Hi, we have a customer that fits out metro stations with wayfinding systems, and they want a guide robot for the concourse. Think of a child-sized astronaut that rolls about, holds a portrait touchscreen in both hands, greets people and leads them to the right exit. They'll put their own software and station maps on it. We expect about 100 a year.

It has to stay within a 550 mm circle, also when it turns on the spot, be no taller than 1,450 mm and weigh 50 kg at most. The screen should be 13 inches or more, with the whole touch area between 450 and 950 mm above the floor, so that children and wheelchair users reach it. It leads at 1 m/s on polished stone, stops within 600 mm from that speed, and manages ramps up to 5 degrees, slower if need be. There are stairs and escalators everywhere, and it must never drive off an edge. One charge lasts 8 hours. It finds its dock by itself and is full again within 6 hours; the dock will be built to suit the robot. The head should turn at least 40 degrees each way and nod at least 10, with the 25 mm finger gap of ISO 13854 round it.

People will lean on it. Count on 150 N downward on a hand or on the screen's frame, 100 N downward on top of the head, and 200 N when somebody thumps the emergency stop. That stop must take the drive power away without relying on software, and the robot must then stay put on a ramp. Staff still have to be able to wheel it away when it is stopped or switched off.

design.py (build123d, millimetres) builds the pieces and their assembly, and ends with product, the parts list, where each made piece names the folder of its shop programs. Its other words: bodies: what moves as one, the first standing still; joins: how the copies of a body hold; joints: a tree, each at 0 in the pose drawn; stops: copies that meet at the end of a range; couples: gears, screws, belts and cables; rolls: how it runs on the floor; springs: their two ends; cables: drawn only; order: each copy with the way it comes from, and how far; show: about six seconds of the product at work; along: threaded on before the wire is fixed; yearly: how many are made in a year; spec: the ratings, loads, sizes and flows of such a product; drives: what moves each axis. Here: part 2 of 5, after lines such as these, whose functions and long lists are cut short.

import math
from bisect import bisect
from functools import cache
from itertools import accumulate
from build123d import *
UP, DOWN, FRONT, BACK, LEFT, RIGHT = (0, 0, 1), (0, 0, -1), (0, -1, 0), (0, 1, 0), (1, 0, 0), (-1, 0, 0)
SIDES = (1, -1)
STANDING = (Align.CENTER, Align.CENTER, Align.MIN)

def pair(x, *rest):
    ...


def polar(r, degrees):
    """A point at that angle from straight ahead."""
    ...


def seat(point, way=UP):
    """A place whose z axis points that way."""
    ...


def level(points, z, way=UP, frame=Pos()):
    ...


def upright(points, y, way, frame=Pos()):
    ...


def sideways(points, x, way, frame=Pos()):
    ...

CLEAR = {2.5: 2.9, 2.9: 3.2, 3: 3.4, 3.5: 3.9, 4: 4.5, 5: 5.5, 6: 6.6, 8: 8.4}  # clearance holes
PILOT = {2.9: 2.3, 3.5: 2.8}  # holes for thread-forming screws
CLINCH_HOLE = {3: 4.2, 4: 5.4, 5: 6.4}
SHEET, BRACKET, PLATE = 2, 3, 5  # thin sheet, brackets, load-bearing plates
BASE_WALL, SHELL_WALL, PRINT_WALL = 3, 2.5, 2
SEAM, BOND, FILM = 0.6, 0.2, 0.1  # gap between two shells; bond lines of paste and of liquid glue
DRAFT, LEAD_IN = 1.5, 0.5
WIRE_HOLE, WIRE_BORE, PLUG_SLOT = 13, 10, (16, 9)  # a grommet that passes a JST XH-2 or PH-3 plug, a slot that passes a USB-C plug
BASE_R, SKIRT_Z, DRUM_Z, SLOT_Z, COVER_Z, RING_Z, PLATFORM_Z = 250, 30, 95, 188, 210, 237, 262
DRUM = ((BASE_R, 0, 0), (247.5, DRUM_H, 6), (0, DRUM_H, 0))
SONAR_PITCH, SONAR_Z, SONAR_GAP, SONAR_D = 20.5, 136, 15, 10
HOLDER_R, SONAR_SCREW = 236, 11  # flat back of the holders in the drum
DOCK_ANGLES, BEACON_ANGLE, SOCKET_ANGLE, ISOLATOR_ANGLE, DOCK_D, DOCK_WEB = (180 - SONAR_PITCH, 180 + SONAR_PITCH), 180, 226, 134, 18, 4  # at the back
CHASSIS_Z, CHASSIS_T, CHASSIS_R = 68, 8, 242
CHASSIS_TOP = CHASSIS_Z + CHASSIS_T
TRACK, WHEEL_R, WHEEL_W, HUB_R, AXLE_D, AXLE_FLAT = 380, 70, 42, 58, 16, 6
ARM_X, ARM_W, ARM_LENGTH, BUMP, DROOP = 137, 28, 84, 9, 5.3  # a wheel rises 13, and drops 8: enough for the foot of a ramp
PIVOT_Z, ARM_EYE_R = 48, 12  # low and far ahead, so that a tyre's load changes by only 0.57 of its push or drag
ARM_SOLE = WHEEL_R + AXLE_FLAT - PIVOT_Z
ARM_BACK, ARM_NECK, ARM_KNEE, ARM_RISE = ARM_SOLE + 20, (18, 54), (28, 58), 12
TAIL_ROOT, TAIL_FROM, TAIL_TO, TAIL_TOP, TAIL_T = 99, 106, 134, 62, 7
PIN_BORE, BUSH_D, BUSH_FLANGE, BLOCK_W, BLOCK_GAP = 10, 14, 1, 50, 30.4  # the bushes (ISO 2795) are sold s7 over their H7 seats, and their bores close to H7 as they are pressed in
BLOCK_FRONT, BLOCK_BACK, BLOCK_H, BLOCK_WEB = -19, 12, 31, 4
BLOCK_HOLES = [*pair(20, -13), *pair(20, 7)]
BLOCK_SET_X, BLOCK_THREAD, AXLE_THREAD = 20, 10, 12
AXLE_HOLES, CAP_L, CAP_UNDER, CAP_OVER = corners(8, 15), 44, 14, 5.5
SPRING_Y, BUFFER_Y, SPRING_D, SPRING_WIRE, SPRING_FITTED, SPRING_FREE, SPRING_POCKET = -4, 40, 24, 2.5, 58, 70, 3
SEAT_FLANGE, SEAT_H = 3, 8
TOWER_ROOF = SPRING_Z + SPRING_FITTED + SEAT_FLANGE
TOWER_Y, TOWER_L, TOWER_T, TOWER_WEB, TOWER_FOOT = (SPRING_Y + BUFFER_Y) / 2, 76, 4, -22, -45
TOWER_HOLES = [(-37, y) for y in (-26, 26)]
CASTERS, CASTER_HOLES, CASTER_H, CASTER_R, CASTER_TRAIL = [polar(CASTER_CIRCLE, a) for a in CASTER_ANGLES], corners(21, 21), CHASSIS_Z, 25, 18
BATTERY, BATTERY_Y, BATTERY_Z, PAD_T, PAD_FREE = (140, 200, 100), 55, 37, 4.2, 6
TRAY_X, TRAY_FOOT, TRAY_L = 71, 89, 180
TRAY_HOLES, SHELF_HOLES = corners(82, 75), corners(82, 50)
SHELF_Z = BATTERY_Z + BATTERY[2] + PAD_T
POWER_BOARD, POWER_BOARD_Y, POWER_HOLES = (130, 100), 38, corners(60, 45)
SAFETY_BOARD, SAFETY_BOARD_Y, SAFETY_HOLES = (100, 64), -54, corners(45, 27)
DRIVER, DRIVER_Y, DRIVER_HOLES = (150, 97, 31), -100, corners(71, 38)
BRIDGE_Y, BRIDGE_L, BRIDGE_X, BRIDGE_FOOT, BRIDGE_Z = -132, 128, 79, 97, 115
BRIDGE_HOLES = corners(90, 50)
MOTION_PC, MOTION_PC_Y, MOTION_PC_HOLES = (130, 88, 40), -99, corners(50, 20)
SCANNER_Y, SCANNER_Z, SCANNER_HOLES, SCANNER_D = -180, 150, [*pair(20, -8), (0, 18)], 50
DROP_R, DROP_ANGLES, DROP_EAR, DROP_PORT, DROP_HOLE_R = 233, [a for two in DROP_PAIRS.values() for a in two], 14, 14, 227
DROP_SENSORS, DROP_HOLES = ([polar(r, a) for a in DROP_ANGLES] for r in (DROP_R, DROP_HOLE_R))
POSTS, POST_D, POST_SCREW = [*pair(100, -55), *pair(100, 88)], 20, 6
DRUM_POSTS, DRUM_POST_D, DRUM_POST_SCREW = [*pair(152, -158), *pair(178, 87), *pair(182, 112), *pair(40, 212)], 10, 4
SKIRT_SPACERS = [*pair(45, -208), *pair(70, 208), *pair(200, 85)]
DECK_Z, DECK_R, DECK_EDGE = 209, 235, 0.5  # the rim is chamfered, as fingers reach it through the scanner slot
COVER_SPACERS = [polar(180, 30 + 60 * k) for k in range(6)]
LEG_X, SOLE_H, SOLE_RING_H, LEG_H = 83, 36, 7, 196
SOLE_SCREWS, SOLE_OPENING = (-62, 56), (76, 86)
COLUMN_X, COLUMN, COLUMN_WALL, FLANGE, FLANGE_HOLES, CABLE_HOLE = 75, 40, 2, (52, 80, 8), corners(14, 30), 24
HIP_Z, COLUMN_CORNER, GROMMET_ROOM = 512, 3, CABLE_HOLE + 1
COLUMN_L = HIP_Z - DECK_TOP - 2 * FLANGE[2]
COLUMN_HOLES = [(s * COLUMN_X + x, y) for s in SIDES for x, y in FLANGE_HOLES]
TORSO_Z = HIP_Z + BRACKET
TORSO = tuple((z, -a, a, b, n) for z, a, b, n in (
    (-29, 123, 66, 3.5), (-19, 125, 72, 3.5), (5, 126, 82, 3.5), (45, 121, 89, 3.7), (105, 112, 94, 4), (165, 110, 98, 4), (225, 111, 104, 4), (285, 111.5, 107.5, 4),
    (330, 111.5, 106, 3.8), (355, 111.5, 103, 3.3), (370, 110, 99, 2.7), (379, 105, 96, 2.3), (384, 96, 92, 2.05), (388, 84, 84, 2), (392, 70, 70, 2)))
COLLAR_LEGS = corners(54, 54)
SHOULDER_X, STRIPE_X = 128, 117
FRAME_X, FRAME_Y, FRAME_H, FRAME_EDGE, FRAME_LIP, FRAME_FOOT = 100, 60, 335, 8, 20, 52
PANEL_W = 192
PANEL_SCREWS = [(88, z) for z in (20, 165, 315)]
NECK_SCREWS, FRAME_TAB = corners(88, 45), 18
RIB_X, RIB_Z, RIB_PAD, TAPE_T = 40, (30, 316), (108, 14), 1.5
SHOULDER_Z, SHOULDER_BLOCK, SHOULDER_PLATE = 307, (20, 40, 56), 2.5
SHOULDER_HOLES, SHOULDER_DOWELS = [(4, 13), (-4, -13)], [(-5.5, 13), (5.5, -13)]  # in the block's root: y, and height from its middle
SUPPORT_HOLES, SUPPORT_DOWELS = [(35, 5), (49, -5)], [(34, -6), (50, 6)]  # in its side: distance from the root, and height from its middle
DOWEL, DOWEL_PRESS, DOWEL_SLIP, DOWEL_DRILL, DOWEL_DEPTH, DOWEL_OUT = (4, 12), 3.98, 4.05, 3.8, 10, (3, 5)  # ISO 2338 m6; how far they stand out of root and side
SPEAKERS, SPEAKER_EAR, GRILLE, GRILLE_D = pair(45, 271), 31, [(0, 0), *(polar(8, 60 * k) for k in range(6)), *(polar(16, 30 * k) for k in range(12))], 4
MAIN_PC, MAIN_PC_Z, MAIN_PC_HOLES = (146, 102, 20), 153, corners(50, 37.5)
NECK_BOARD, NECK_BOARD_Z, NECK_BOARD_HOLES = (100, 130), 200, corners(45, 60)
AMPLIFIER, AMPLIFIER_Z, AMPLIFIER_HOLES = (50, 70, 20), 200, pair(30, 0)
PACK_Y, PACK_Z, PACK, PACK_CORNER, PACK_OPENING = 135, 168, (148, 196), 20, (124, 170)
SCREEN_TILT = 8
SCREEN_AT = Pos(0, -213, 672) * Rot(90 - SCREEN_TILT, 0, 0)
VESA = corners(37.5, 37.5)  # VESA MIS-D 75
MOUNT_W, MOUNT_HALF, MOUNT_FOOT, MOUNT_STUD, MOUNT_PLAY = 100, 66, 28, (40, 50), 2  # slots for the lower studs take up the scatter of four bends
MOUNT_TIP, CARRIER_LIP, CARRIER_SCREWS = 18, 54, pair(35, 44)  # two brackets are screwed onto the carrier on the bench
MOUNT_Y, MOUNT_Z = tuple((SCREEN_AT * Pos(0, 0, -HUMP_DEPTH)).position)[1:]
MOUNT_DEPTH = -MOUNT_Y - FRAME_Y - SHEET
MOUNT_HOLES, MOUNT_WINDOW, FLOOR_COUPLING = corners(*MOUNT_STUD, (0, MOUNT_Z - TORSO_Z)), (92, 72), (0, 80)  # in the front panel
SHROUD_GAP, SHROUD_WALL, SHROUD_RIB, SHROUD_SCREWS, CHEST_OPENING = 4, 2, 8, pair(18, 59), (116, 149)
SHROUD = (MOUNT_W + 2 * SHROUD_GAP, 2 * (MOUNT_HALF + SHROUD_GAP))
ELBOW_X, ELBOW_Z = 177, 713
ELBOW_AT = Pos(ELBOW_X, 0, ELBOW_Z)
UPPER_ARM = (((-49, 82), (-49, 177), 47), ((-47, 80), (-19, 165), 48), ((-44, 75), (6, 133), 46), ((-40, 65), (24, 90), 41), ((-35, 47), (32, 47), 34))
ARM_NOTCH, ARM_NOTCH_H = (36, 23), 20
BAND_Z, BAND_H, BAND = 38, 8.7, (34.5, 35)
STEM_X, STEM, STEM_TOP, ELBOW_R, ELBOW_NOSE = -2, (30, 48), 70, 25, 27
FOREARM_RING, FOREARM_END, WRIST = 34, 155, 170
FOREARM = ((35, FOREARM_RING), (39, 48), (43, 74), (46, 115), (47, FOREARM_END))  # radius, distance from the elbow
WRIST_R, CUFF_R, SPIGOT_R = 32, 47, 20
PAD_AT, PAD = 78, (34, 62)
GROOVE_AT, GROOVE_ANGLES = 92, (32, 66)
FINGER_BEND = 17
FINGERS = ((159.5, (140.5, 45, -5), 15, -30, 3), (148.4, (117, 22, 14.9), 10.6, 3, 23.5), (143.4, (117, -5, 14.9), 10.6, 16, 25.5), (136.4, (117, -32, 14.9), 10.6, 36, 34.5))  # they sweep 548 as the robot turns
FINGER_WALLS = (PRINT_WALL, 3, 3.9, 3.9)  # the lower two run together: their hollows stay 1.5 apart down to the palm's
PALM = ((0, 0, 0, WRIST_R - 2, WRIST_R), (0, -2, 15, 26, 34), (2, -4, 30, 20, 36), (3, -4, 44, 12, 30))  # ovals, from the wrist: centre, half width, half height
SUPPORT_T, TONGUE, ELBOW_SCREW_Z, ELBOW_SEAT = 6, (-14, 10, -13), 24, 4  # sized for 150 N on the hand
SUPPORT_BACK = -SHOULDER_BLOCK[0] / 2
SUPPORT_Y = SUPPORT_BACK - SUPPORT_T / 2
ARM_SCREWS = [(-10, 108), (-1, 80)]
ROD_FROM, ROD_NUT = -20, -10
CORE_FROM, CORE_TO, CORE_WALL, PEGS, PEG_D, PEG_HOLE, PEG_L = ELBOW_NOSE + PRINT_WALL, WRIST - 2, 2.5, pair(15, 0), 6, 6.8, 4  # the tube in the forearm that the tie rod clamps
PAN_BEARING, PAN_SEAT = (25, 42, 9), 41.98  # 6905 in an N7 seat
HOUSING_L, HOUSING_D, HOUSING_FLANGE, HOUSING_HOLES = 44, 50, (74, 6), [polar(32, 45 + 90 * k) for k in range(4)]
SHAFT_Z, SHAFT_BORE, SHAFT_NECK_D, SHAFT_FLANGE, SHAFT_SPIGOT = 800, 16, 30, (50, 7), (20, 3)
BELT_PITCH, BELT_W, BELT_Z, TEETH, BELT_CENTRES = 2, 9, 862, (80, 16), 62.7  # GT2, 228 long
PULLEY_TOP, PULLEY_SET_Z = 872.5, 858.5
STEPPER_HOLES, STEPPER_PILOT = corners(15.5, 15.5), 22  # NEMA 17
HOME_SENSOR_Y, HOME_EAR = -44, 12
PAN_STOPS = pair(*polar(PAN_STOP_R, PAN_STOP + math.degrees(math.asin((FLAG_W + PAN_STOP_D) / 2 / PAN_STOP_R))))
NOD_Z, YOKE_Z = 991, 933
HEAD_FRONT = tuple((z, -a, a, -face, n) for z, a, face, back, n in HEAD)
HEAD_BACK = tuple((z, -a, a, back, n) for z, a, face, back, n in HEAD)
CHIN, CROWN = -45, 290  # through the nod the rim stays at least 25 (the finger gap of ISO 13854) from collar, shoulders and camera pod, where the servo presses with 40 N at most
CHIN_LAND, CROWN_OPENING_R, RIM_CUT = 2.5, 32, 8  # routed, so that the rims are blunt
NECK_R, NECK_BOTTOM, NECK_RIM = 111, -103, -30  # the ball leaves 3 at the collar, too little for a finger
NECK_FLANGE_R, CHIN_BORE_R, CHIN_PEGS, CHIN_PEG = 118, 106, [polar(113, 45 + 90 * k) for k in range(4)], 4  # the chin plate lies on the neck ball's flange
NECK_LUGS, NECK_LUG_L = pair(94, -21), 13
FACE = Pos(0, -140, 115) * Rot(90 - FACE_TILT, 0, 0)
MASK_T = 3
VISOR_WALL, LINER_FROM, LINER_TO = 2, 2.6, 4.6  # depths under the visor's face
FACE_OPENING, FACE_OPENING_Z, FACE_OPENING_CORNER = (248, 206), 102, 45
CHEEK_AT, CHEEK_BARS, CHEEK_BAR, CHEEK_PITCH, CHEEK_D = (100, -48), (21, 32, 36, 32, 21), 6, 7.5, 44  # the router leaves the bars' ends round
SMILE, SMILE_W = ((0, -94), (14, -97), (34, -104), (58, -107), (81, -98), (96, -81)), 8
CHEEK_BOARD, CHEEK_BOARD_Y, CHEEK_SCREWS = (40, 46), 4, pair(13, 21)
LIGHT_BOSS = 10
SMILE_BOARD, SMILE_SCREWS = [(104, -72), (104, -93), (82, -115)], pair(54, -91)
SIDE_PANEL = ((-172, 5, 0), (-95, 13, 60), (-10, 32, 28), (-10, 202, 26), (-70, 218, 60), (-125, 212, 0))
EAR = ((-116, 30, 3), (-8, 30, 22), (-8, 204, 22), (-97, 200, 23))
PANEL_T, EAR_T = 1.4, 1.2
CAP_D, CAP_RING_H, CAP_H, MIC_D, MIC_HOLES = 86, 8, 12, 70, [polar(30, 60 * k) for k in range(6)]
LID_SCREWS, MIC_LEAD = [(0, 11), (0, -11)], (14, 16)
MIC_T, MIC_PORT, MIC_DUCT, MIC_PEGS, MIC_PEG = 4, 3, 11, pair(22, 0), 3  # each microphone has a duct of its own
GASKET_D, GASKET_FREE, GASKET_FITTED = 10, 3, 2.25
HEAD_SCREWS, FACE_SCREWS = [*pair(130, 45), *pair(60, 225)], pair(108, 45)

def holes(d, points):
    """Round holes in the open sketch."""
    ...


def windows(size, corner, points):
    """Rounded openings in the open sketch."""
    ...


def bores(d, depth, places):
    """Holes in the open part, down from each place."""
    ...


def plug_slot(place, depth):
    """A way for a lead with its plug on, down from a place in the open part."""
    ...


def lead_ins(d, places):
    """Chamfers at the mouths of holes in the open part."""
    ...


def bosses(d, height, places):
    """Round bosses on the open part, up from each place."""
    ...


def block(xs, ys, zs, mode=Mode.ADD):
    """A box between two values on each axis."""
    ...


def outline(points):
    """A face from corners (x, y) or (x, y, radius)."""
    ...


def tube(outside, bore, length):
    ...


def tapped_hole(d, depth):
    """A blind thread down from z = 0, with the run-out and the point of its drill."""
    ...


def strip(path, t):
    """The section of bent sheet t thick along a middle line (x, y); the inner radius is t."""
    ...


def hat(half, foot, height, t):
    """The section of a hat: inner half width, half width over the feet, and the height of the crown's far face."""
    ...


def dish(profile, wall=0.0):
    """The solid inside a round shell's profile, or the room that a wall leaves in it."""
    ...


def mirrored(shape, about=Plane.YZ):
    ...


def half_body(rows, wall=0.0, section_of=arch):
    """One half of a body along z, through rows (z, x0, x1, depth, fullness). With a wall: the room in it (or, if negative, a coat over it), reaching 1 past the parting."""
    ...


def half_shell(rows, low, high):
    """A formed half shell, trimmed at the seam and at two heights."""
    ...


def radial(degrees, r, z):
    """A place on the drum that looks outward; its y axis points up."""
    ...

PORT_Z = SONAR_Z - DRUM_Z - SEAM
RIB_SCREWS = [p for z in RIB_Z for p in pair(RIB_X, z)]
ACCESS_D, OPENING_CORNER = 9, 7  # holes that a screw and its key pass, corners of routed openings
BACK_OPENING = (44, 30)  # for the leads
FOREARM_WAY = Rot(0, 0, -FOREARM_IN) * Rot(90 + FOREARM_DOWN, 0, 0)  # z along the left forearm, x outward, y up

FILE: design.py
@cache
def upper_arm_body(wall=0.0):
    ovals = []
    for k, (inner, outer, depth) in enumerate(UPPER_ARM):
        a, b = Vector(inner[0], 0, inner[1]), Vector(outer[0], 0, outer[1])
        way = Vector(BACK).cross(b - a).normalized()
        past = way * bool(wall) * ((k == len(UPPER_ARM) - 1) - (k == 0))
        turns = [math.tau * (i + 0.5) / 16 for i in range(16)]
        points = [(a + b) / 2 + past + (a - b).normalized() * ((a - b).length / 2 - wall) * math.cos(t) + Vector(BACK) * (depth - wall) * math.sin(t) for t in turns]
        ovals.append(Wire([Edge.make_spline(points, periodic=True, parameters=list(range(17)))]))
    return Solid.make_loft(ovals)


def upper_arm_half(way):
    """The front or the back of the left upper arm; its bosses meet on the arm support."""
    side, face = way[1], SUPPORT_Y + way[1] * SUPPORT_T / 2
    with BuildPart() as part:
        add(upper_arm_body())
        add(upper_arm_body(PRINT_WALL), mode=Mode.SUBTRACT)
        block((-80, 80), (side * SEAM / 4, side * 80), (0, 200), Mode.INTERSECT)
        with BuildPart():
            bosses(12 if side > 0 else 8, 80, upright(ARM_SCREWS, face, way))
            add(upper_arm_body(PRINT_WALL / 2), mode=Mode.INTERSECT)
        if side > 0:
            bores(CLEAR[3.5], 3, upright(ARM_SCREWS, face + 3, BACK))
            bores(8, 80, upright(ARM_SCREWS, face + 83, BACK))
        else:
            bores(PILOT[3.5], 13, upright(ARM_SCREWS, face, BACK))
            low, (wide, narrow) = UPPER_ARM[-1][0][1], ARM_NOTCH
            with BuildSketch(Plane.XZ):
                with Locations((STEM_X, low)):
                    Polygon((-wide / 2, -1), (wide / 2, -1), (narrow / 2, ARM_NOTCH_H), (-narrow / 2, ARM_NOTCH_H), align=None)
            extrude(amount=80, mode=Mode.SUBTRACT)
    return part.part


@cache
def make_upper_arm_front_left():
    return upper_arm_half(FRONT)


@cache
def make_upper_arm_back_left():
    return upper_arm_half(BACK)


def make_upper_arm_front_right():
    return mirrored(make_upper_arm_front_left())


def make_upper_arm_back_right():
    return mirrored(make_upper_arm_back_left())


def make_arm_band():
    with BuildPart() as part:
        with BuildSketch():
            Ellipse(*BAND)
            RectangleRounded(STEM[0] + BOND, STEM[1] + BOND, 6, mode=Mode.SUBTRACT)
        extrude(amount=BAND_H)
    return part.part


@cache
def make_elbow_left():
    with BuildPart() as part:
        with BuildSketch(Plane.YZ.offset(STEM_X)):
            Circle(ELBOW_R + 1)
        extrude(amount=STEM[0] / 2 + 2, both=True)
        fillet(part.edges().filter_by(GeomType.CIRCLE), 5)
        with BuildSketch():
            with Locations((STEM_X, 0)):
                RectangleRounded(*STEM, 6)
        extrude(amount=STEM_TOP)
        bosses(2 * SPIGOT_R + 2, ELBOW_NOSE, [FOREARM_WAY])
        split(bisect_by=Plane(FOREARM_WAY).offset(ELBOW_NOSE), keep=Keep.BOTTOM)
        with BuildSketch(Plane.XY.offset(BAND_Z - 2)):  # hollow stem, slot for the support, holes for rod and screw
            with Locations((STEM_X, 0)):
                RectangleRounded(*(v - 2 * PRINT_WALL for v in STEM), 4)
        extrude(amount=STEM_TOP, mode=Mode.SUBTRACT)
        block((TONGUE[0] - 0.4, TONGUE[1] + 0.4), (SUPPORT_BACK - SUPPORT_T - 0.5, SUPPORT_BACK), (TONGUE[2] - 0.5, STEM_TOP), Mode.SUBTRACT)
        bores(CLEAR[6], 2 * ELBOW_NOSE, [FOREARM_WAY * Pos(0, 0, ELBOW_NOSE)])
        bores(17, ELBOW_R, [FOREARM_WAY * Pos(0, 0, ROD_NUT)])
        bores(PEG_HOLE, PEG_L + 1, level(PEGS, ELBOW_NOSE, UP, FOREARM_WAY))
        bores(CLEAR[4], ELBOW_R + 18, upright([(STEM_X, ELBOW_SCREW_Z)], ELBOW_R, BACK))
        bores(ACCESS_D, ELBOW_R - SUPPORT_BACK - ELBOW_SEAT, upright([(STEM_X, ELBOW_SCREW_Z)], ELBOW_R, BACK))
    return part.part


def make_elbow_right():
    return mirrored(make_elbow_left())


def make_elbow_ring():
    r, h = FOREARM[0][0], FOREARM_RING - ELBOW_NOSE - SEAM / 2
    with BuildPart() as part:
        with BuildSketch(Plane.XZ):
            add(outline([(CLEAR[6] / 2, 0), (r - 3, 0, 2), (r, h), (r - 4, h), (r - 6, PRINT_WALL), (CLEAR[6] / 2, PRINT_WALL)]))
        revolve()
        bores(PEG_HOLE, PRINT_WALL, level(PEGS, PRINT_WALL))
    return part.part


@cache
def forearm_body(wall=0.0):
    (_, start), (_, end) = FOREARM[0], FOREARM[-1]
    with BuildPart() as part:
        with BuildSketch(Plane.XZ):
            with BuildLine():
                side = Spline(*((r - wall, z) for r, z in FOREARM))
                Polyline(side @ 1, (0, end), (0, start), side @ 0)
            make_face()
        revolve()
    return part.part


def pad_blank(gap=0.0):
    with BuildPart() as part:
        with BuildSketch(Plane.YZ):
            with Locations((0, PAD_AT)):
                RectangleRounded(PAD[0] + gap, PAD[1] + gap, 12)
        extrude(amount=2 * CUFF_R)
    return part.part


@cache
def make_forearm_left():
    with BuildPart() as part:
        add(forearm_body())
        add(forearm_body(PRINT_WALL), mode=Mode.SUBTRACT)
        with BuildPart():  # end wall and three ribs
            bosses(2 * CUFF_R, PRINT_WALL, level([(0, 0)], FOREARM_RING))
            with Locations((0, 0, FOREARM_RING)), PolarLocations(CUFF_R / 2, 3, 90):
                Box(CUFF_R, 1.6, FOREARM_END - FOREARM_RING - 6, align=STANDING)
            add(forearm_body(PRINT_WALL / 4), mode=Mode.INTERSECT)
        bosses(2 * SPIGOT_R, CORE_TO - CORE_FROM, level([(0, 0)], CORE_FROM))  # core, with pegs into elbow and hand
        bores(2 * (SPIGOT_R - CORE_WALL), CORE_TO - CORE_FROM, level([(0, 0)], CORE_TO))
        bosses(PEG_D, CORE_TO - ELBOW_NOSE + 2 * PEG_L, level(PEGS, ELBOW_NOSE - PEG_L))
        with BuildPart(mode=Mode.SUBTRACT):  # panel line
            with BuildSketch(Plane.XY.offset(GROOVE_AT)):
                Polygon((0, 0), *(polar(2 * CUFF_R, 90 + a) for a in GROOVE_ANGLES), align=None)
            extrude(amount=1.5)
            add(forearm_body(PRINT_WALL / 2), mode=Mode.SUBTRACT)
    return part.part


def make_forearm_right():
    return mirrored(make_forearm_left())


def make_forearm_pad():
    with BuildPart() as part:
        add(pad_blank())
        add(forearm_body(-PRINT_WALL - 0.5), mode=Mode.INTERSECT)
        add(forearm_body(-BOND), mode=Mode.SUBTRACT)
    return part.part


def make_cuff():
    h, inner = WRIST - FOREARM_END - SEAM / 2, CUFF_R - PRINT_WALL - 0.4
    with BuildPart() as part:
        with BuildSketch(Plane.XZ):
            add(outline([(SPIGOT_R + SEAM / 2, h), (WRIST_R, h), (CUFF_R - 1, h - 3, 3), (CUFF_R, 0), (inner, 0), (inner, -4), (inner - 1.6, -4), (inner - 1.6, h - 5), (WRIST_R, h - 2.5), (SPIGOT_R + SEAM / 2, h - 2.5)]))
        revolve()
    return part.part


HAND_AT = ELBOW_AT * FOREARM_WAY * Pos(0, 0, WRIST)
GRIP = HAND_AT.inverse() * SCREEN_AT  # the screen, seen from the left wrist


def rod_end(r, length):
    """A rod up from z = 0 that ends in a half ball."""
    with BuildPart() as part:
        with BuildSketch(Plane.XZ):
            with BuildLine():
                Polyline((0, length + r), (0, 0), (r, 0), (r, length))
                RadiusArc((r, length), (0, length + r), -r)
            make_face()
        revolve()
    return part.part


def finger(knuckle, tip, radius, spread, length, wall=0.0):
    """A finger that leaves the palm, bends toward the screen and ends in a round tip."""
    r, straight = radius - wall, knuckle - FINGER_BEND - tip[0]
    with BuildPart() as part:
        with BuildSketch(Plane.XY.offset(-FINGER_BEND)):
            with Locations((FINGER_BEND, 0)):
                Circle(r)
        revolve(axis=Axis((0, 0, -FINGER_BEND), FRONT), revolution_arc=90)
        for place, run in ((Pos(FINGER_BEND, 0, -FINGER_BEND) * Rot(0, 180, 0), length), (Rot(0, -90, 0), straight)):
            with Locations(place):
                add(rod_end(r, run))
    return GRIP * Pos(knuckle - FINGER_BEND, *tip[1:]) * Rot(spread, 0, 0) * part.part


def palm(wall=0.0):
    ends = (1.5 * wall, 0, 0, -wall)
    return Solid.make_loft([Wire([Edge.make_ellipse(b - wall, a - wall, Plane((x, y, z + dz), x_dir=FRONT, z_dir=UP))]) for (x, y, z, a, b), dz in zip(PALM, ends)])


@cache
def make_hand_left():
    """Palm, three fingers round the bezel, and the thumb at its side."""
    with BuildPart() as part:
        for body in (palm(), *(finger(*row) for row in FINGERS)):
            add(body)
        for hollow in (palm(PRINT_WALL), *(finger(*row, wall) for row, wall in zip(FINGERS, FINGER_WALLS))):
            add(hollow, mode=Mode.SUBTRACT)
        foot = CORE_TO - WRIST  # solid wrist with holes for the insert, the pegs and the powder
        bosses(2 * SPIGOT_R, 13, level([(0, 0)], foot))
        bores(7, 14, level([(0, 0)], foot, DOWN))
        bores(PEG_HOLE, PEG_L + 1, level(PEGS, foot, DOWN))
        bores(8, 14, level([(0, 13), (0, -13)], foot, DOWN))
    return part.part


def make_hand_right():
    return mirrored(make_hand_left())


# ---------------------------------------------------------------- Head: shells and trims


@cache
def face_cut(wall=0.0):
    """The front half of the head, or the room in it, behind the flat face."""
    with BuildPart() as part:
        add(half_body(HEAD_FRONT, wall))
        split(bisect_by=Plane(FACE).offset(-wall), keep=Keep.BOTTOM)
    return part.part


@cache
def head_plan(z, wall, inset):
    """The outline of the head, or of the room in it, at a height, drawn in all round."""
    points = []
    for rows in (HEAD_BACK, HEAD_FRONT):
        rim = section(half_body(rows, wall), Plane.XY.offset(z), mode=Mode.PRIVATE).edges().sort_by(SortBy.LENGTH)[-1]
        for k in range(16):
            point, along = rim @ ((k + 0.5) / 16), rim % ((k + 0.5) / 16)
            out = along.cross(Vector(UP))
            points.append(point - out * math.copysign(inset, out.dot(point)) - Vector(0, 0, z))
    return Face(Wire([Edge.make_spline(sorted(points, key=lambda p: math.atan2(p.Y, p.X)), periodic=True)]))


def head_openings():
    extrude(Pos(0, 0, CHIN) * head_plan(CHIN, 0.0, CHIN_LAND), RIM_CUT, UP, mode=Mode.SUBTRACT)
    bores(2 * CROWN_OPENING_R, RIM_CUT, level([(0, 0)], CROWN))


def make_chin_plate():
    """Shuts the head from below, set back over its rim"""
    plan = head_plan(NECK_RIM, SHELL_WALL, 1.5)
    with BuildPart() as part:
        with BuildSketch():
            add(plan)
            holes(2 * CHIN_BORE_R, [(0, 0)])
            holes(CHIN_PEG + 1, CHIN_PEGS)
        extrude(amount=SHEET, dir=UP)
    return part.part


def make_head_front():
    with BuildPart() as part:
        block((-BASE_R, BASE_R), (-BASE_R, -SEAM / 2), (CHIN, CROWN))
        add(face_cut(), mode=Mode.INTERSECT)
        add(face_cut(SHELL_WALL), mode=Mode.SUBTRACT)
        with BuildSketch(Plane.XZ.offset(105)):  # for the light boards
            with Locations((0, FACE_OPENING_Z)):
                RectangleRounded(*FACE_OPENING, FACE_OPENING_CORNER)
        extrude(amount=100, mode=Mode.SUBTRACT)
        head_openings()
    return part.part


def make_head_back():
    with BuildPart() as part:
        add(half_shell(HEAD_BACK, CHIN, CROWN))
        bores(ACCESS_D, BASE_R, upright(HEAD_SCREWS, BASE_R, BACK))
        head_openings()
    return part.part


@cache
def visor_body(wall=0.0):
    """The dome in front of the face plane, or the room in it; z points out of that plane."""
    with BuildPart() as part:
        add(FACE.inverse() * half_body(HEAD_FRONT, wall))
        split(bisect_by=Plane.XY)
    return part.part


def smile_line():
    """A dip to each side of a low crest."""
    return Edge.make_spline([Vector(p) for p in (*((-x, y) for x, y in SMILE[:0:-1]), *SMILE)])


def smile_outline(width):
    with BuildSketch() as sketch:
        with BuildLine():
            add(smile_line())
            offset(amount=width / 2)
        make_face()
    return sketch.sketch


def cheek_bars(gap=0.0):
    with BuildSketch() as sketch:
        for k, length in enumerate(CHEEK_BARS):
            with Locations((CHEEK_AT[0], CHEEK_AT[1] + (k - 2) * CHEEK_PITCH)):
                SlotOverall(length - gap, CHEEK_BAR - gap)
    return sketch.sketch


def make_visor():
    """One unbroken smoked pane; the lights glow through it."""
    with BuildPart() as part:
        add(visor_body())
        split(bisect_by=Plane.XY.offset(MASK_T + FILM))
        add(visor_body(VISOR_WALL), mode=Mode.SUBTRACT)
    return part.part


def make_visor_liner():
    """The black dome close behind the visor, slotted for smile and cheeks."""
    with BuildPart() as part:
        add(visor_body(LINER_FROM))
        split(bisect_by=Plane.XY.offset(MASK_T + FILM))
        add(visor_body(LINER_TO), mode=Mode.SUBTRACT)
        with BuildSketch():
            add(cheek_bars())
            mirror(about=Plane.YZ)
            add(smile_outline(SMILE_W))
        extrude(amount=100, mode=Mode.SUBTRACT)
    return part.part


CHEEK_HOLES = [(CHEEK_AT[0] + x, CHEEK_AT[1] + y) for x, y in CHEEK_SCREWS]


def make_face_mask():
    """The black plate under the visor, whose edge is the visor's rim."""
    with BuildPart() as part:
        with BuildSketch():
            add(Face(visor_body().faces().sort_by(Axis.Z)[0].outer_wire()))
            holes(CHEEK_D - 7, pair(*CHEEK_AT))
            add(smile_outline(SMILE_W + 1), mode=Mode.SUBTRACT)
            holes(CLEAR[2.9], [*SMILE_SCREWS, *(p for hole in CHEEK_HOLES for p in pair(*hole))])
        extrude(amount=MASK_T, dir=UP)
    return part.part


@cache
def make_cheek_light_left():
    with BuildPart() as part:
        with BuildSketch(Plane.XY.offset(MASK_T)):
            with Locations(CHEEK_AT):
                Circle(CHEEK_D / 2)
        extrude(amount=80)
        add(visor_body(LINER_TO + 2 * BOND), mode=Mode.INTERSECT)
        with BuildPart():
            extrude(Pos(0, 0, MASK_T) * cheek_bars(2 * BOND), 80)
            add(visor_body(LINER_FROM), mode=Mode.INTERSECT)
        with BuildPart(mode=Mode.SUBTRACT):  # light room
            bosses(CHEEK_D - 3, 80, level([CHEEK_AT], 0))
            add(visor_body(LINER_TO + 1.8), mode=Mode.INTERSECT)
        bosses(7, LIGHT_BOSS, level(CHEEK_HOLES, MASK_T))
        bores(PILOT[2.9], LIGHT_BOSS - 1, level(CHEEK_HOLES, MASK_T, DOWN))
    return part.part


def make_cheek_light_right():
    return mirrored(make_cheek_light_left())


def make_smile_light():
    with BuildPart() as part:
        extrude(Pos(0, 0, MASK_T) * smile_outline(SMILE_W - 2 * BOND), 80, UP)
        add(visor_body(LINER_FROM), mode=Mode.INTERSECT)
        with BuildSketch(Plane.XY.offset(MASK_T)):  # foot and light room
            add(smile_outline(SMILE_W + 5))
            with Locations(*((x, y - 3.5) for x, y in SMILE_SCREWS)):
                SlotOverall(14, 7, rotation=90)
        extrude(amount=PRINT_WALL)
        bosses(7, LIGHT_BOSS, level(SMILE_SCREWS, MASK_T))
        bores(PILOT[2.9], LIGHT_BOSS - 1, level(SMILE_SCREWS, MASK_T, DOWN))
        with BuildPart(mode=Mode.SUBTRACT):
            extrude(smile_outline(SMILE_W - 2.8), 80, UP)
            add(visor_body(LINER_TO), mode=Mode.INTERSECT)
    return part.part


def head_trim(corners_seen, thickness, under=0.0):
    """A plate that lies on the left side of the head, or on another plate there."""
    with BuildPart() as part:
        extrude(Plane.YZ.offset(100) * outline(corners_seen), 100, LEFT)
        add(half_body(HEAD_FRONT, -under - FILM - thickness), mode=Mode.INTERSECT)
        add(half_body(HEAD_FRONT, -under - FILM), mode=Mode.SUBTRACT)
        split(bisect_by=Plane(FACE).offset(-2.5), keep=Keep.BOTTOM)
    return part.part


@cache
def make_side_panel_left():
    return head_trim(SIDE_PANEL, PANEL_T)


@cache
def make_ear_left():
    return head_trim(EAR, EAR_T, FILM + PANEL_T)


def make_side_panel_right():
    return mirrored(make_side_panel_left())


def make_ear_right():
    return mirrored(make_ear_left())


def make_cap_ring():
    r = CAP_D / 2
    with BuildPart() as part:
        with BuildSketch(Plane.XZ):
            Polygon((0, 0), (r, 0), (r - 2, CAP_RING_H), (r - 4.5, CAP_RING_H), (r - 4.5, PRINT_WALL), (0, PRINT_WALL), align=None)
        revolve()
        bores(CLEAR[2.9], PRINT_WALL, level(LID_SCREWS, PRINT_WALL))
        plug_slot(Pos(*MIC_LEAD, PRINT_WALL), PRINT_WALL)
        bosses(MIC_PEG, MIC_T, level(MIC_PEGS, PRINT_WALL))  # they clock the microphones under their ducts
    return part.part


def make_cap_lid():
    r, h, seal = CAP_D / 2 - 2, CAP_H - CAP_RING_H, PRINT_WALL + MIC_T + GASKET_FITTED - CAP_RING_H
    with BuildPart() as part:
        with BuildSketch(Plane.XZ):
            add(outline([(0, h), (r - 1.5, h, 3), (r, 0), (r - 2.7, 0), (r - 2.7, -2), (r - 4.2, -2), (r - 4.2, h - PRINT_WALL), (0, h - PRINT_WALL)]))
        revolve()
        bosses(MIC_DUCT, h - PRINT_WALL - seal, level(MIC_HOLES, seal))  # sound ducts down to the gaskets, and screw bosses
        bores(MIC_PORT, h - seal, level(MIC_HOLES, h))
        bosses(7, CAP_H - 2 * PRINT_WALL, level(LID_SCREWS, PRINT_WALL - CAP_RING_H))
        bores(PILOT[2.9], 8.2, level(LID_SCREWS, PRINT_WALL - CAP_RING_H, DOWN))
    return part.part


def make_microphone_gasket():
    """Stuck on round one microphone. At its free thickness; the lid's duct squeezes it by a quarter"""
    with BuildPart() as part:
        with BuildSketch():
            Circle(GASKET_D / 2)
            holes(MIC_PORT, [(0, 0)])
        extrude(amount=GASKET_FREE)
    return part.part


def make_neck_ball():
    with BuildPart() as part:
        Sphere(NECK_R)
        block((-NECK_R, NECK_R), (-NECK_R, NECK_R), (NECK_BOTTOM, NECK_RIM), Mode.INTERSECT)
        bosses(2 * NECK_FLANGE_R, PRINT_WALL, level([(0, 0)], NECK_RIM, DOWN))  # flange and pegs for the chin plate
        bosses(CHIN_PEG, SHEET + 1, level(CHIN_PEGS, NECK_RIM))
        with BuildPart():  # lugs for the head plate
            for x, z in NECK_LUGS:
                block((x - 6, x + 8) if x > 0 else (x - 8, x + 6), (BRACKET / 2, BRACKET / 2 + NECK_LUG_L), (NECK_BOTTOM, z + 6))
            Sphere(NECK_R - 0.5, mode=Mode.INTERSECT)
        with BuildPart(mode=Mode.SUBTRACT):
            Sphere(NECK_R - PRINT_WALL)
            for x, z in NECK_LUGS:
                block((x - 6, x + 12) if x > 0 else (x - 12, x + 6), (BRACKET / 2, BRACKET / 2 + NECK_LUG_L), (NECK_BOTTOM, 0), Mode.SUBTRACT)
        bores(88, 20, level([(0, 0)], NECK_BOTTOM + 19))
        bores(PILOT[3.5], NECK_LUG_L, upright(NECK_LUGS, BRACKET / 2, FRONT))
    return part.part


# ---------------------------------------------------------------- Base: frame and running gear


def shifted(points, dx=0.0, dy=0.0):
    return [(x + dx, y + dy) for x, y in points]


def both_sides(points):
    return [(s * x, y) for s in SIDES for x, y in points]


CASTER_SCREWS = [p for caster in CASTERS for p in shifted(CASTER_HOLES, *caster)]
BLOCK_SCREWS = both_sides(shifted(BLOCK_HOLES, ARM_X, -ARM_LENGTH))
TOWER_SCREWS = both_sides(shifted(TOWER_HOLES, ARM_X, TOWER_Y))
DROPS = [Rot(0, 0, a) * Pos(0, -DROP_R, CHASSIS_Z) * Rot(180, 0, 0) for a in DROP_ANGLES]
DROP_SCREWS = [tuple((drop * Pos(*ear)).position)[:2] for drop in DROPS for ear in pair(DROP_EAR, 0)]
TRAY_SCREWS, SHELF_SCREWS = shifted(TRAY_HOLES, dy=BATTERY_Y), shifted(SHELF_HOLES, dy=BATTERY_Y)
DRIVER_SCREWS, BRIDGE_SCREWS = shifted(DRIVER_HOLES, dy=DRIVER_Y), shifted(BRIDGE_HOLES, dy=BRIDGE_Y)
MOTION_PC_SCREWS, SCANNER_SCREWS = shifted(MOTION_PC_HOLES, dy=MOTION_PC_Y), shifted(SCANNER_HOLES, dy=SCANNER_Y)
BOARD_SCREWS = [*shifted(POWER_HOLES, dy=POWER_BOARD_Y), *shifted(SAFETY_HOLES, dy=SAFETY_BOARD_Y)]
SOLE_SPACERS = [p for y in SOLE_SCREWS for p in pair(LEG_X, y)]


def make_chassis_plate():
    inner, wheel, reach = ARM_X - ARM_W / 2 - 3, (TRACK - WHEEL_W) / 2 - 3, WHEEL_R + 8
    well = [(inner, -67, 4), (wheel, -67, 3), (wheel, -reach, 4), (BASE_R, -reach, 0), (BASE_R, reach, 0), (wheel, reach, 4), (wheel, 30, 3), (inner, 30, 4)]
    with BuildPart() as part:
        with BuildSketch():
            Circle(CHASSIS_R)
            for s in SIDES:
                add(outline([(s * x, y, r) for x, y, r in well]), mode=Mode.SUBTRACT)
            windows((BATTERY[0] + 3, BATTERY[1] + 3), 3, [(0, BATTERY_Y)])
            windows((100, 60), 12, [(0, DRIVER_Y - 10)])
            holes(CLEAR[6], POSTS)
            holes(CLEAR[5], BLOCK_SCREWS)
            holes(CLEAR[4], DRUM_POSTS)
            holes(WIRE_HOLE, DROP_HOLES)
            holes(5, [*CASTER_SCREWS, *TOWER_SCREWS])
            holes(4, [*TRAY_SCREWS, *SHELF_SCREWS, *DRIVER_SCREWS, *BRIDGE_SCREWS, *SKIRT_SPACERS, *pair(ARM_X, BUFFER_Y)])
            holes(3, DROP_SCREWS)
        extrude(amount=CHASSIS_T)
    return part.part


def deck_blank():
    with BuildPart() as part:
        with BuildSketch():
            Circle(DECK_R)
            holes(CABLE_HOLE, pair(COLUMN_X, 0))
            holes(CLEAR[6], [*POSTS, *COLUMN_HOLES])
            holes(4, [*COVER_SPACERS, *SOLE_SPACERS])
        extrude(amount=PLATE)
    return part.part


def make_upper_deck():
    """Also the roof of the boards: it has no opening over them."""
    with BuildPart() as part:
        add(deck_blank())
        chamfer(part.edges().filter_by(GeomType.CIRCLE).group_by(SortBy.RADIUS)[-1], DECK_EDGE)
    return part.part


POST_L, DRUM_POST_L, POST_THREAD = DECK_Z - CHASSIS_TOP, SLOT_Z - BASE_WALL - CHASSIS_TOP, 2.5


def post(d, length, thread):
    """A round post with a thread in each end, POST_THREAD diameters deep."""
    with BuildPart() as part:
        Cylinder(d / 2, length, align=STANDING)
        chamfer(part.edges().filter_by(GeomType.CIRCLE), LEAD_IN)
        for end in (seat((0, 0, length)), seat((0, 0, 0), DOWN)):
            with Locations(end):
                add(tapped_hole(thread, POST_THREAD * thread), mode=Mode.SUBTRACT)
    return part.part


def make_deck_post():
    return post(POST_D, POST_L, POST_SCREW)


def make_drum_post():
    return post(DRUM_POST_D, DRUM_POST_L, DRUM_POST_SCREW)

def make_swing_arm():
    """About its pivot under the chassis; it is cranked up through the plate, and the axle's flat bears on its sole."""
    r, heel = ARM_W / 2, Vector(polar(ARM_EYE_R, ARM_RISE))
    knee = heel + Vector(polar(ARM_KNEE[0], 90 + ARM_RISE))
    with BuildPart() as part:
        with BuildSketch(Plane.YZ):
            add(outline([(heel.X, heel.Y), (knee.X, knee.Y, 10), (ARM_KNEE[1], ARM_SOLE, 6), (TAIL_FROM, ARM_SOLE, 2), (TAIL_FROM, TAIL_TOP - TAIL_T, 6), (TAIL_TO, TAIL_TOP - TAIL_T, 1),
                         (TAIL_TO, TAIL_TOP, 1), (TAIL_ROOT, TAIL_TOP, 4), (TAIL_ROOT, ARM_BACK, 6), (ARM_NECK[1], ARM_BACK, 10), (ARM_NECK[0], ARM_EYE_R, 8), (0, ARM_EYE_R)]))
            Circle(ARM_EYE_R)
            holes(BUSH_D, [(0, 0)])
        extrude(amount=r, both=True)
        lead_ins(BUSH_D, [seat((s * r, 0, 0), (s, 0, 0)) for s in SIDES])
        bores(SPRING_D + 1, SPRING_POCKET, level([(0, ARM_LENGTH + SPRING_Y)], ARM_BACK))
        with Locations(*level(shifted(AXLE_HOLES, dy=ARM_LENGTH), ARM_SOLE, DOWN)):
            add(tapped_hole(5, AXLE_THREAD), mode=Mode.SUBTRACT)
    return part.part


def make_axle_cap():
    with BuildPart() as part:
        block((-ARM_W / 2, ARM_W / 2), (-CAP_L / 2, CAP_L / 2), (-CAP_UNDER, CAP_OVER))
        with BuildSketch(Plane.YZ):
            with Locations((0, AXLE_D / 2)):
                SlotCenterToCenter(AXLE_D, AXLE_D, rotation=90)
        extrude(amount=ARM_W, both=True, mode=Mode.SUBTRACT)
        bores(CLEAR[5], CAP_UNDER + CAP_OVER, level(AXLE_HOLES, CAP_OVER))
    return part.part


BLOCK_PIN_Z = CHASSIS_Z - PIVOT_Z


def make_pivot_block():
    """Its foot, at z = 0, is screwed under the chassis plate."""
    with BuildPart() as part:
        with BuildSketch():
            with Locations((0, (BLOCK_FRONT + BLOCK_BACK) / 2)):
                RectangleRounded(BLOCK_W, BLOCK_BACK - BLOCK_FRONT, 2)
            windows((BLOCK_GAP, 2 * ARM_W), 5.5, [(0, BLOCK_FRONT + BLOCK_WEB + ARM_W)])
        extrude(amount=BLOCK_H)
        bores(PIN_BORE, BLOCK_W, sideways([(0, BLOCK_PIN_Z)], BLOCK_W / 2, LEFT))
        lead_ins(PIN_BORE, sideways([(0, BLOCK_PIN_Z)], BLOCK_W / 2, LEFT))
        bores(4, BLOCK_H - BLOCK_PIN_Z, level([(BLOCK_SET_X, 0)], BLOCK_H))
        with Locations(*level(BLOCK_HOLES, 0, DOWN)):
            add(tapped_hole(5, BLOCK_THREAD), mode=Mode.SUBTRACT)
    return part.part


def make_spring_tower():
    roof = TOWER_ROOF - CHASSIS_TOP + TOWER_T / 2
    with BuildPart() as part:
        extrude(Plane.XZ * strip([(TOWER_FOOT, TOWER_T / 2), (TOWER_WEB, TOWER_T / 2), (TOWER_WEB, roof), (ARM_W / 2, roof)], TOWER_T), TOWER_L / 2, both=True)
        bores(CLEAR[5], TOWER_T, level(TOWER_HOLES, TOWER_T))
        bores(4, TOWER_T, level([(0, y - TOWER_Y) for y in (SPRING_Y, BUFFER_Y)], roof + TOWER_T / 2))
    return part.part


SEAT_D, SEAT_SPIGOT = SPRING_D + 2, 18.5


def make_spring_seat():
    with BuildPart() as part:
        with BuildSketch(Plane.XZ):
            Polygon((CLEAR[4] / 2, 0), (SEAT_D / 2, 0), (SEAT_D / 2, SEAT_FLANGE), (SEAT_SPIGOT / 2, SEAT_FLANGE), (SEAT_SPIGOT / 2, SEAT_H - 1), (SEAT_SPIGOT / 2 - 1, SEAT_H), (CLEAR[4] / 2, SEAT_H), align=None)
        revolve()
    return part.part


def make_wheel_spring():
    return tube(SPRING_D, SPRING_D - 2 * SPRING_WIRE, SPRING_FITTED)


def make_battery_tray():
    with BuildPart() as part:
        extrude(Plane.XZ * hat(TRAY_X, TRAY_FOOT, BATTERY_Z - SHEET - CHASSIS_Z, SHEET), TRAY_L / 2, both=True)
        with BuildSketch():
            with Locations(*TRAY_HOLES, *SHELF_HOLES):
                Circle(CLEAR[4] / 2)
            with Locations((0, -42), (0, 42)):
                RectangleRounded(90, 56, 10)
        extrude(amount=-CHASSIS_Z, mode=Mode.SUBTRACT)
    return part.part


def make_board_shelf():
    """Holds the battery down and carries two boards."""
    height = SHELF_Z + SHEET - CHASSIS_TOP
    with BuildPart() as part:
        extrude(Plane.XZ * hat(TRAY_X, TRAY_FOOT, height, SHEET), TRAY_L / 2, both=True)
        bores(CLEAR[4], SHEET, level([*SHELF_HOLES, *TRAY_HOLES], SHEET))
        bores(CLINCH_HOLE[3], SHEET, level(BOARD_SCREWS, height))
        with BuildSketch(Plane.YZ):
            with Locations(*pair(42, height / 2)):
                RectangleRounded(60, 36, 10)
        extrude(amount=TRAY_FOOT, both=True, mode=Mode.SUBTRACT)
    return part.part


def make_scanner_bridge():
    height = BRIDGE_Z - CHASSIS_TOP
    with BuildPart() as part:
        extrude(Plane.XZ * hat(BRIDGE_X, BRIDGE_FOOT, height, SHEET), BRIDGE_L / 2, both=True)
        bores(CLEAR[4], SHEET, [*level(BRIDGE_HOLES, SHEET), *level(shifted(MOTION_PC_SCREWS, dy=-BRIDGE_Y), height)])
        bores(CLEAR[3], SHEET, level(shifted(SCANNER_SCREWS, dy=-BRIDGE_Y), height))
        with BuildSketch(Plane.YZ):  # for the motor driver's plugs
            with Locations((22, height / 2)):
                RectangleRounded(64, 18, 5)
        extrude(amount=BRIDGE_FOOT, both=True, mode=Mode.SUBTRACT)
    return part.part


def drum_holder(width, height):
    """A block that is bonded to the inside of the drum; z points outward from its flat back."""
    with BuildPart() as part:
        with BuildSketch():
            RectangleRounded(width, height, 4)
        extrude(amount=BASE_R - HOLDER_R)
        add(radial(0, HOLDER_R, PORT_Z).inverse() * dish(DRUM, BASE_WALL + BOND), mode=Mode.INTERSECT)
    return part.part


def make_sonar_holder():
    with BuildPart() as part:
        add(drum_holder(30, 34))
        bores(SONAR_D + 0.5, BASE_R - HOLDER_R, level([(0, s * SONAR_GAP / 2) for s in SIDES], 0, DOWN))
        bores(PILOT[2.9], 8, level(pair(SONAR_SCREW, 0), 0, DOWN))
    return part.part


def make_contact_holder():
    with BuildPart() as part:
        add(drum_holder(30, 30))
        bores(CLEAR[8], DOCK_WEB, level([(0, 0)], 0, DOWN))
        bores(DOCK_D + 0.5, BASE_R - HOLDER_R, level([(0, 0)], DOCK_WEB, DOWN))
    return part.part


CONTACT_HEAD, CONTACT_STUD, CONTACT_THREAD, CONTACT_RELIEF = 10, 14, (8, 1.25), (6, 2.5)


def make_dock_contact():
    r, stud, (neck, relief) = DOCK_D / 2, CONTACT_THREAD[0] / 2, CONTACT_RELIEF
    with BuildPart() as part:
        with BuildSketch(Plane.XZ):
            Polygon((0, -CONTACT_STUD), (stud - 1, -CONTACT_STUD), (stud, 1 - CONTACT_STUD), (stud, -relief), (neck / 2, -relief), (neck / 2, 0), (r, 0), (r, CONTACT_HEAD - 1), (r - 1, CONTACT_HEAD), (0, CONTACT_HEAD), align=None)
        revolve()
    return part.part


# ---------------------------------------------------------------- Legs and torso: frame


def make_column():
    with BuildPart() as part:
        with BuildSketch():
            RectangleRounded(COLUMN, COLUMN, COLUMN_CORNER)
            RectangleRounded(COLUMN - 2 * COLUMN_WALL, COLUMN - 2 * COLUMN_WALL, COLUMN_CORNER - COLUMN_WALL, mode=Mode.SUBTRACT)
        extrude(amount=COLUMN_L)
    return part.part


def make_column_flange():
    with BuildPart() as part:
        with BuildSketch():
            RectangleRounded(*FLANGE[:2], 6)
            holes(GROMMET_ROOM, [(0, 0)])
            holes(6, FLANGE_HOLES)
        extrude(amount=FLANGE[2])
    return part.part


def make_hip_plate():
    with BuildPart() as part:
        with BuildSketch():
            RectangleRounded(230, 138, 46)
            holes(CABLE_HOLE, pair(COLUMN_X, 0))
            holes(CLEAR[6], COLUMN_HOLES)
            with GridLocations(12, 0, 5, 1):  # air inlet
                SlotOverall(90, 6, rotation=90, mode=Mode.SUBTRACT)
        extrude(amount=BRACKET)
    return part.part


AMPLIFIER_SCREWS, NECK_BOARD_SCREWS = shifted(AMPLIFIER_HOLES, dy=AMPLIFIER_Z), shifted(NECK_BOARD_HOLES, dy=NECK_BOARD_Z)
SHOULDER_SCREWS, SHOULDER_PINS, SHOULDER_HOLE_Y, SHOULDER_WIRE_Y = shifted(SHOULDER_HOLES, dy=SHOULDER_Z), shifted(SHOULDER_DOWELS, dy=SHOULDER_Z), 17, 14.5


def make_side_plate():
    """The left one; the right one is the same, turned about."""
    x, y, low, high, lip = FRAME_X - SHEET / 2, FRAME_Y - SHEET / 2, SHEET / 2, FRAME_H - SHEET / 2, FRAME_X - FRAME_LIP
    with BuildPart() as part:
        extrude(Plane.XZ * strip([(FRAME_X - FRAME_FOOT, low), (x, low), (x, high), (lip, high)], SHEET), FRAME_Y - 3 * SHEET, both=True)
        extrude(Pos(0, 0, FRAME_EDGE) * strip([(lip, -y), (x, -y), (x, y), (lip, y)], SHEET), FRAME_H - 2 * FRAME_EDGE)
        block((lip, FRAME_X), (FRAME_TAB / 2 - NECK_SCREWS[0][1], NECK_SCREWS[0][1] - FRAME_TAB / 2), (FRAME_H - FRAME_EDGE, FRAME_H), Mode.SUBTRACT)
        bores(CLEAR[6], SHEET, level(shifted(FLANGE_HOLES, COLUMN_X), SHEET))
        bores(GROMMET_ROOM, SHEET, level([(COLUMN_X, 0)], SHEET))
        bores(CLINCH_HOLE[4], SHEET, [*level(NECK_SCREWS[::2], FRAME_H), *upright(PANEL_SCREWS, FRAME_Y, BACK), *upright(PANEL_SCREWS, -FRAME_Y, FRONT)])
        with BuildSketch(Plane.YZ.offset(FRAME_X)):
            with Locations(*SHOULDER_SCREWS):
                Circle(CLINCH_HOLE[5] / 2)
            with Locations(*SHOULDER_PINS):
                Circle(DOWEL_SLIP / 2)
            with Locations(*NECK_BOARD_SCREWS, *AMPLIFIER_SCREWS):
                Circle(CLINCH_HOLE[3] / 2)
            with Locations(*pair(SHOULDER_HOLE_Y, SHOULDER_Z)):
                Circle(WIRE_HOLE / 2)
            with Locations((0, 85)):
                RectangleRounded(60, 80, 15)
        extrude(amount=-SHEET, mode=Mode.SUBTRACT)
    return part.part


SPEAKER_SCREWS = [p for speaker in SPEAKERS for p in shifted(pair(SPEAKER_EAR, 0), *speaker)]
MAIN_PC_SCREWS = shifted(MAIN_PC_HOLES, dy=MAIN_PC_Z)


def panel_sketch():
    with BuildSketch() as sketch:
        with Locations((0, FRAME_H / 2)):
            RectangleRounded(PANEL_W, FRAME_H - 2 * FRAME_EDGE, 5)
        holes(CLEAR[4], both_sides(PANEL_SCREWS))
        holes(CLINCH_HOLE[4], RIB_SCREWS)
    return sketch.sketch


def make_front_panel():
    with BuildPart() as part:
        with BuildSketch():
            add(panel_sketch())
            holes(CLEAR[5], MOUNT_HOLES[:2])
            with Locations(*MOUNT_HOLES[2:]):
                SlotCenterToCenter(2 * MOUNT_PLAY, CLEAR[5], rotation=90, mode=Mode.SUBTRACT)
            holes(CLINCH_HOLE[3], SPEAKER_SCREWS)
            holes(WIRE_HOLE, SPEAKERS)
            windows(MOUNT_WINDOW, 6, [(0, MOUNT_Z - TORSO_Z)])
        extrude(amount=SHEET)
    return part.part


def make_back_panel():
    with BuildPart() as part:
        with BuildSketch():
            add(panel_sketch())
            holes(CLEAR[4], MAIN_PC_SCREWS)
            windows((130, 44), 12, [(0, 70)])
            windows((130, 72), 12, [(0, 250)])
        extrude(amount=SHEET)
    return part.part


def rib_room(z):
    block((-RIB_PAD[0] / 2, RIB_PAD[0] / 2), (FRAME_Y + SHEET, PACK_Y), (z - RIB_PAD[1] / 2, z + RIB_PAD[1] / 2))


def shell_rib(z):
    """Is taped into a torso shell and stands on a panel of the frame."""
    foot, screws = FRAME_Y + SHEET, pair(RIB_X, z)
    with BuildPart() as part:
        rib_room(z)
        add(half_body(TORSO, SHELL_WALL + TAPE_T + PRINT_WALL), mode=Mode.SUBTRACT)
        block((-RIB_X, RIB_X), (foot, PACK_Y), (z - PRINT_WALL / 2, z + PRINT_WALL / 2))
        bosses(13, PACK_Y - foot, upright(screws, foot, BACK))
        add(half_body(TORSO, SHELL_WALL + TAPE_T), mode=Mode.INTERSECT)
        bores(CLEAR[4], 4, upright(screws, foot, FRONT))
        bores(ACCESS_D, PACK_Y, upright(screws, foot + 4, FRONT))
    return part.part


def rib_tape(z):
    """Foam tape takes up the scatter of the formed shell's inside."""
    with BuildPart() as part:
        rib_room(z)
        add(half_body(TORSO, SHELL_WALL), mode=Mode.INTERSECT)
        add(half_body(TORSO, SHELL_WALL + TAPE_T), mode=Mode.SUBTRACT)
        bores(ACCESS_D, PACK_Y, upright(pair(RIB_X, z), PACK_Y, BACK))
    return part.part


def make_lower_rib():
    return shell_rib(RIB_Z[0])


def make_upper_rib():
    return shell_rib(RIB_Z[1])


def make_screen_bracket():
    """The upper of two angles, about the middle of the screen's back; the lower one is the same, turned over. Studs in its foot pass through the front panel."""
    leg, foot = MOUNT_HALF - BRACKET / 2, MOUNT_DEPTH - BRACKET / 2
    with BuildPart() as part:
        extrude(Plane.YZ * strip([(foot, MOUNT_HALF - MOUNT_FOOT), (foot, leg), (MOUNT_TIP, leg)], BRACKET), MOUNT_W / 2, both=True)
        bores(5, BRACKET, upright(pair(*MOUNT_STUD), MOUNT_DEPTH, BACK))
        bores(CLEAR[5], BRACKET, level(CARRIER_SCREWS, MOUNT_HALF))
        bores(3, BRACKET, level(SHROUD_SCREWS, MOUNT_HALF))
    return part.part


def make_screen_carrier():
    """Is screwed to the display on the bench; a bracket is then laid on each lip and screwed down."""
    tilt, lip, crown_at = math.radians(SCREEN_TILT), MOUNT_HALF - 1.5 * BRACKET, Rot(90 - SCREEN_TILT, 0, 0)
    crown, lean = BRACKET / 2 / math.cos(tilt), lip * math.tan(tilt)
    with BuildPart() as part:
        extrude(Plane.YZ * strip([(CARRIER_LIP, lip), (crown + lean, lip), (crown - lean, -lip), (CARRIER_LIP, -lip)], BRACKET), MOUNT_W / 2, both=True)
        with BuildSketch(Plane(crown_at)):
            with Locations(*VESA):
                Circle(CLEAR[4] / 2)
            RectangleRounded(*BACK_OPENING, 6)
        extrude(amount=-BRACKET, mode=Mode.SUBTRACT)
        for s in SIDES:
            bores(CLINCH_HOLE[5], BRACKET, level(CARRIER_SCREWS, s * (MOUNT_HALF - BRACKET), (0, 0, s)))
    return part.part


def make_bracket_shroud():
    """Lies on the upper bracket by a rib from wall to wall, and stands clear of all else."""
    with BuildPart() as part:
        with BuildSketch(Plane.XZ.offset(20)):
            RectangleRounded(*(v + 2 * SHROUD_WALL for v in SHROUD), 5)
            RectangleRounded(*SHROUD, 5 - SHROUD_WALL, mode=Mode.SUBTRACT)
        extrude(amount=-108)
        split(bisect_by=Plane(Rot(90 - SCREEN_TILT, 0, 0)).offset(-SEAM), keep=Keep.BOTTOM)
        with Locations((0, SHROUD_SCREWS[0][1], MOUNT_HALF)):
            Box(SHROUD[0], SHROUD_RIB, SHROUD_GAP, align=STANDING)
        bores(CLEAR[3], SHROUD_GAP + SHROUD_WALL, level(SHROUD_SCREWS, MOUNT_HALF, DOWN))
    return part.part


def make_shoulder_block():
    """z points outward from the frame, y up. Two dowels in its root and two in its side place the arm; the side's holes go through, so that it serves for either arm."""
    half, root = SHOULDER_BLOCK[0] / 2, level(SHOULDER_DOWELS, 0, DOWN)
    left, right = (sideways([(y, z) for z, y in SUPPORT_DOWELS], s * half, (s, 0, 0)) for s in SIDES)
    with BuildPart() as part:
        with BuildSketch():
            Rectangle(*SHOULDER_BLOCK[:2])
            holes(CLEAR[5], SHOULDER_HOLES)
        extrude(amount=SHOULDER_BLOCK[2])
        bores(5, 2 * half, sideways([(y, z) for z, y in SUPPORT_HOLES], half, LEFT))
        bores(DOWEL_PRESS, 2 * half, left)
        bores(DOWEL_PRESS, DOWEL_DEPTH, root)
        bores(DOWEL_DRILL, DOWEL_DEPTH + 1, root)
        lead_ins(DOWEL_PRESS, [*root, *left, *right])
    return part.part


def make_arm_support():
    """A flat plate about the elbow, the same for both arms; x points outward, y up."""
    root, middle, (inner, outer, end) = SHOULDER_X - ELBOW_X, SHOULDER_Z + TORSO_Z - ELBOW_Z, TONGUE
    low, high, rod = middle - SHOULDER_BLOCK[1] / 2, middle + SHOULDER_BLOCK[1] / 2, (FOREARM_WAY * Pos(0, 0, 1)).position
    with BuildPart() as part:
        with BuildSketch(Plane.XY.offset(-SUPPORT_T / 2)):
            add(outline([(root, low, 3), (root + 18, low, 8), (inner, 72, 10), (inner, end, 4), (outer, end, 4), (outer, 96, 20), (inner, high, 10), (root, high, 3)]))
            holes(CLEAR[5], shifted(SUPPORT_HOLES, FRAME_X - ELBOW_X, middle))
            holes(DOWEL_SLIP, shifted(SUPPORT_DOWELS, FRAME_X - ELBOW_X, middle))
            holes(CLEAR[3.5], ARM_SCREWS)
            holes(4, [(STEM_X, ELBOW_SCREW_Z)])
            holes(9, [(rod.X * SUPPORT_Y / rod.Y, rod.Z * SUPPORT_Y / rod.Y)])
        extrude(amount=SUPPORT_T)
    return part.part


# ---------------------------------------------------------------- Neck and head: frame

HOME_SCREWS, HOME_LEAD, STEPPER_SCREWS = pair(HOME_EAR, HOME_SENSOR_Y), (28, HOME_SENSOR_Y - 7), shifted(STEPPER_HOLES, BELT_CENTRES)


def make_neck_plate():
    with BuildPart() as part:
        with BuildSketch():
            RectangleRounded(2 * FRAME_X, 128, 14)
            holes(HOUSING_D + 0.3, [(0, 0)])
            holes(CLEAR[4], NECK_SCREWS)
            holes(CLEAR[3.5], COLLAR_LEGS)
            holes(5, PAN_STOPS)
            holes(4, HOUSING_HOLES)
            holes(3, HOME_SCREWS)
            holes(WIRE_HOLE, [HOME_LEAD])
            windows((26, 60), 8, [(-72, 0)])
            with Locations((BELT_CENTRES, 0)):  # slots that tension the belt
                SlotCenterToCenter(3, STEPPER_PILOT + 0.5, mode=Mode.SUBTRACT)
            with Locations(*STEPPER_SCREWS):
                SlotCenterToCenter(3, 3.6, mode=Mode.SUBTRACT)
        extrude(amount=PLATE)
    return part.part


HOUSING_SHOULDER_D = 38


def make_neck_housing():
    """Hangs under the neck plate; z = 0 is the plate's top."""
    r, seat_r, lip, wide = HOUSING_D / 2, PAN_SEAT / 2, HOUSING_SHOULDER_D / 2, PAN_BEARING[2]
    flange, top, under, c = HOUSING_FLANGE[0] / 2, -PLATE, -PLATE - HOUSING_FLANGE[1], LEAD_IN
    with BuildPart() as part:
        with BuildSketch(Plane.XZ):
            Polygon((seat_r + c, 0), (r - c, 0), (r, -c), (r, top), (flange, top), (flange, under), (r, under), (r, c - HOUSING_L), (r - c, -HOUSING_L), (seat_r + c, -HOUSING_L),
                    (seat_r, c - HOUSING_L), (seat_r, wide - HOUSING_L), (lip, wide - HOUSING_L), (lip, -wide), (seat_r, -wide), (seat_r, -c), align=None)
        revolve()
        bores(CLEAR[4], HOUSING_FLANGE[1], level(HOUSING_HOLES, top))
    return part.part


BEARING_SPACER = (30, PAN_BEARING[0] + 0.2, HOUSING_L - 2 * PAN_BEARING[2])


def make_bearing_spacer():
    """As long as the housing's shoulder: the lock nut clamps the inner rings through it, and not through the balls."""
    return tube(*BEARING_SPACER)


SHAFT_STEP, SHAFT_SEAT, SHAFT_FLAT = PULLEY_TOP - SHAFT_Z, YOKE_Z - SHAFT_Z, (PULLEY_SET_Z - SHAFT_Z, 6, 0.5)
SHAFT_L = SHAFT_SEAT + SHAFT_SPIGOT[1]
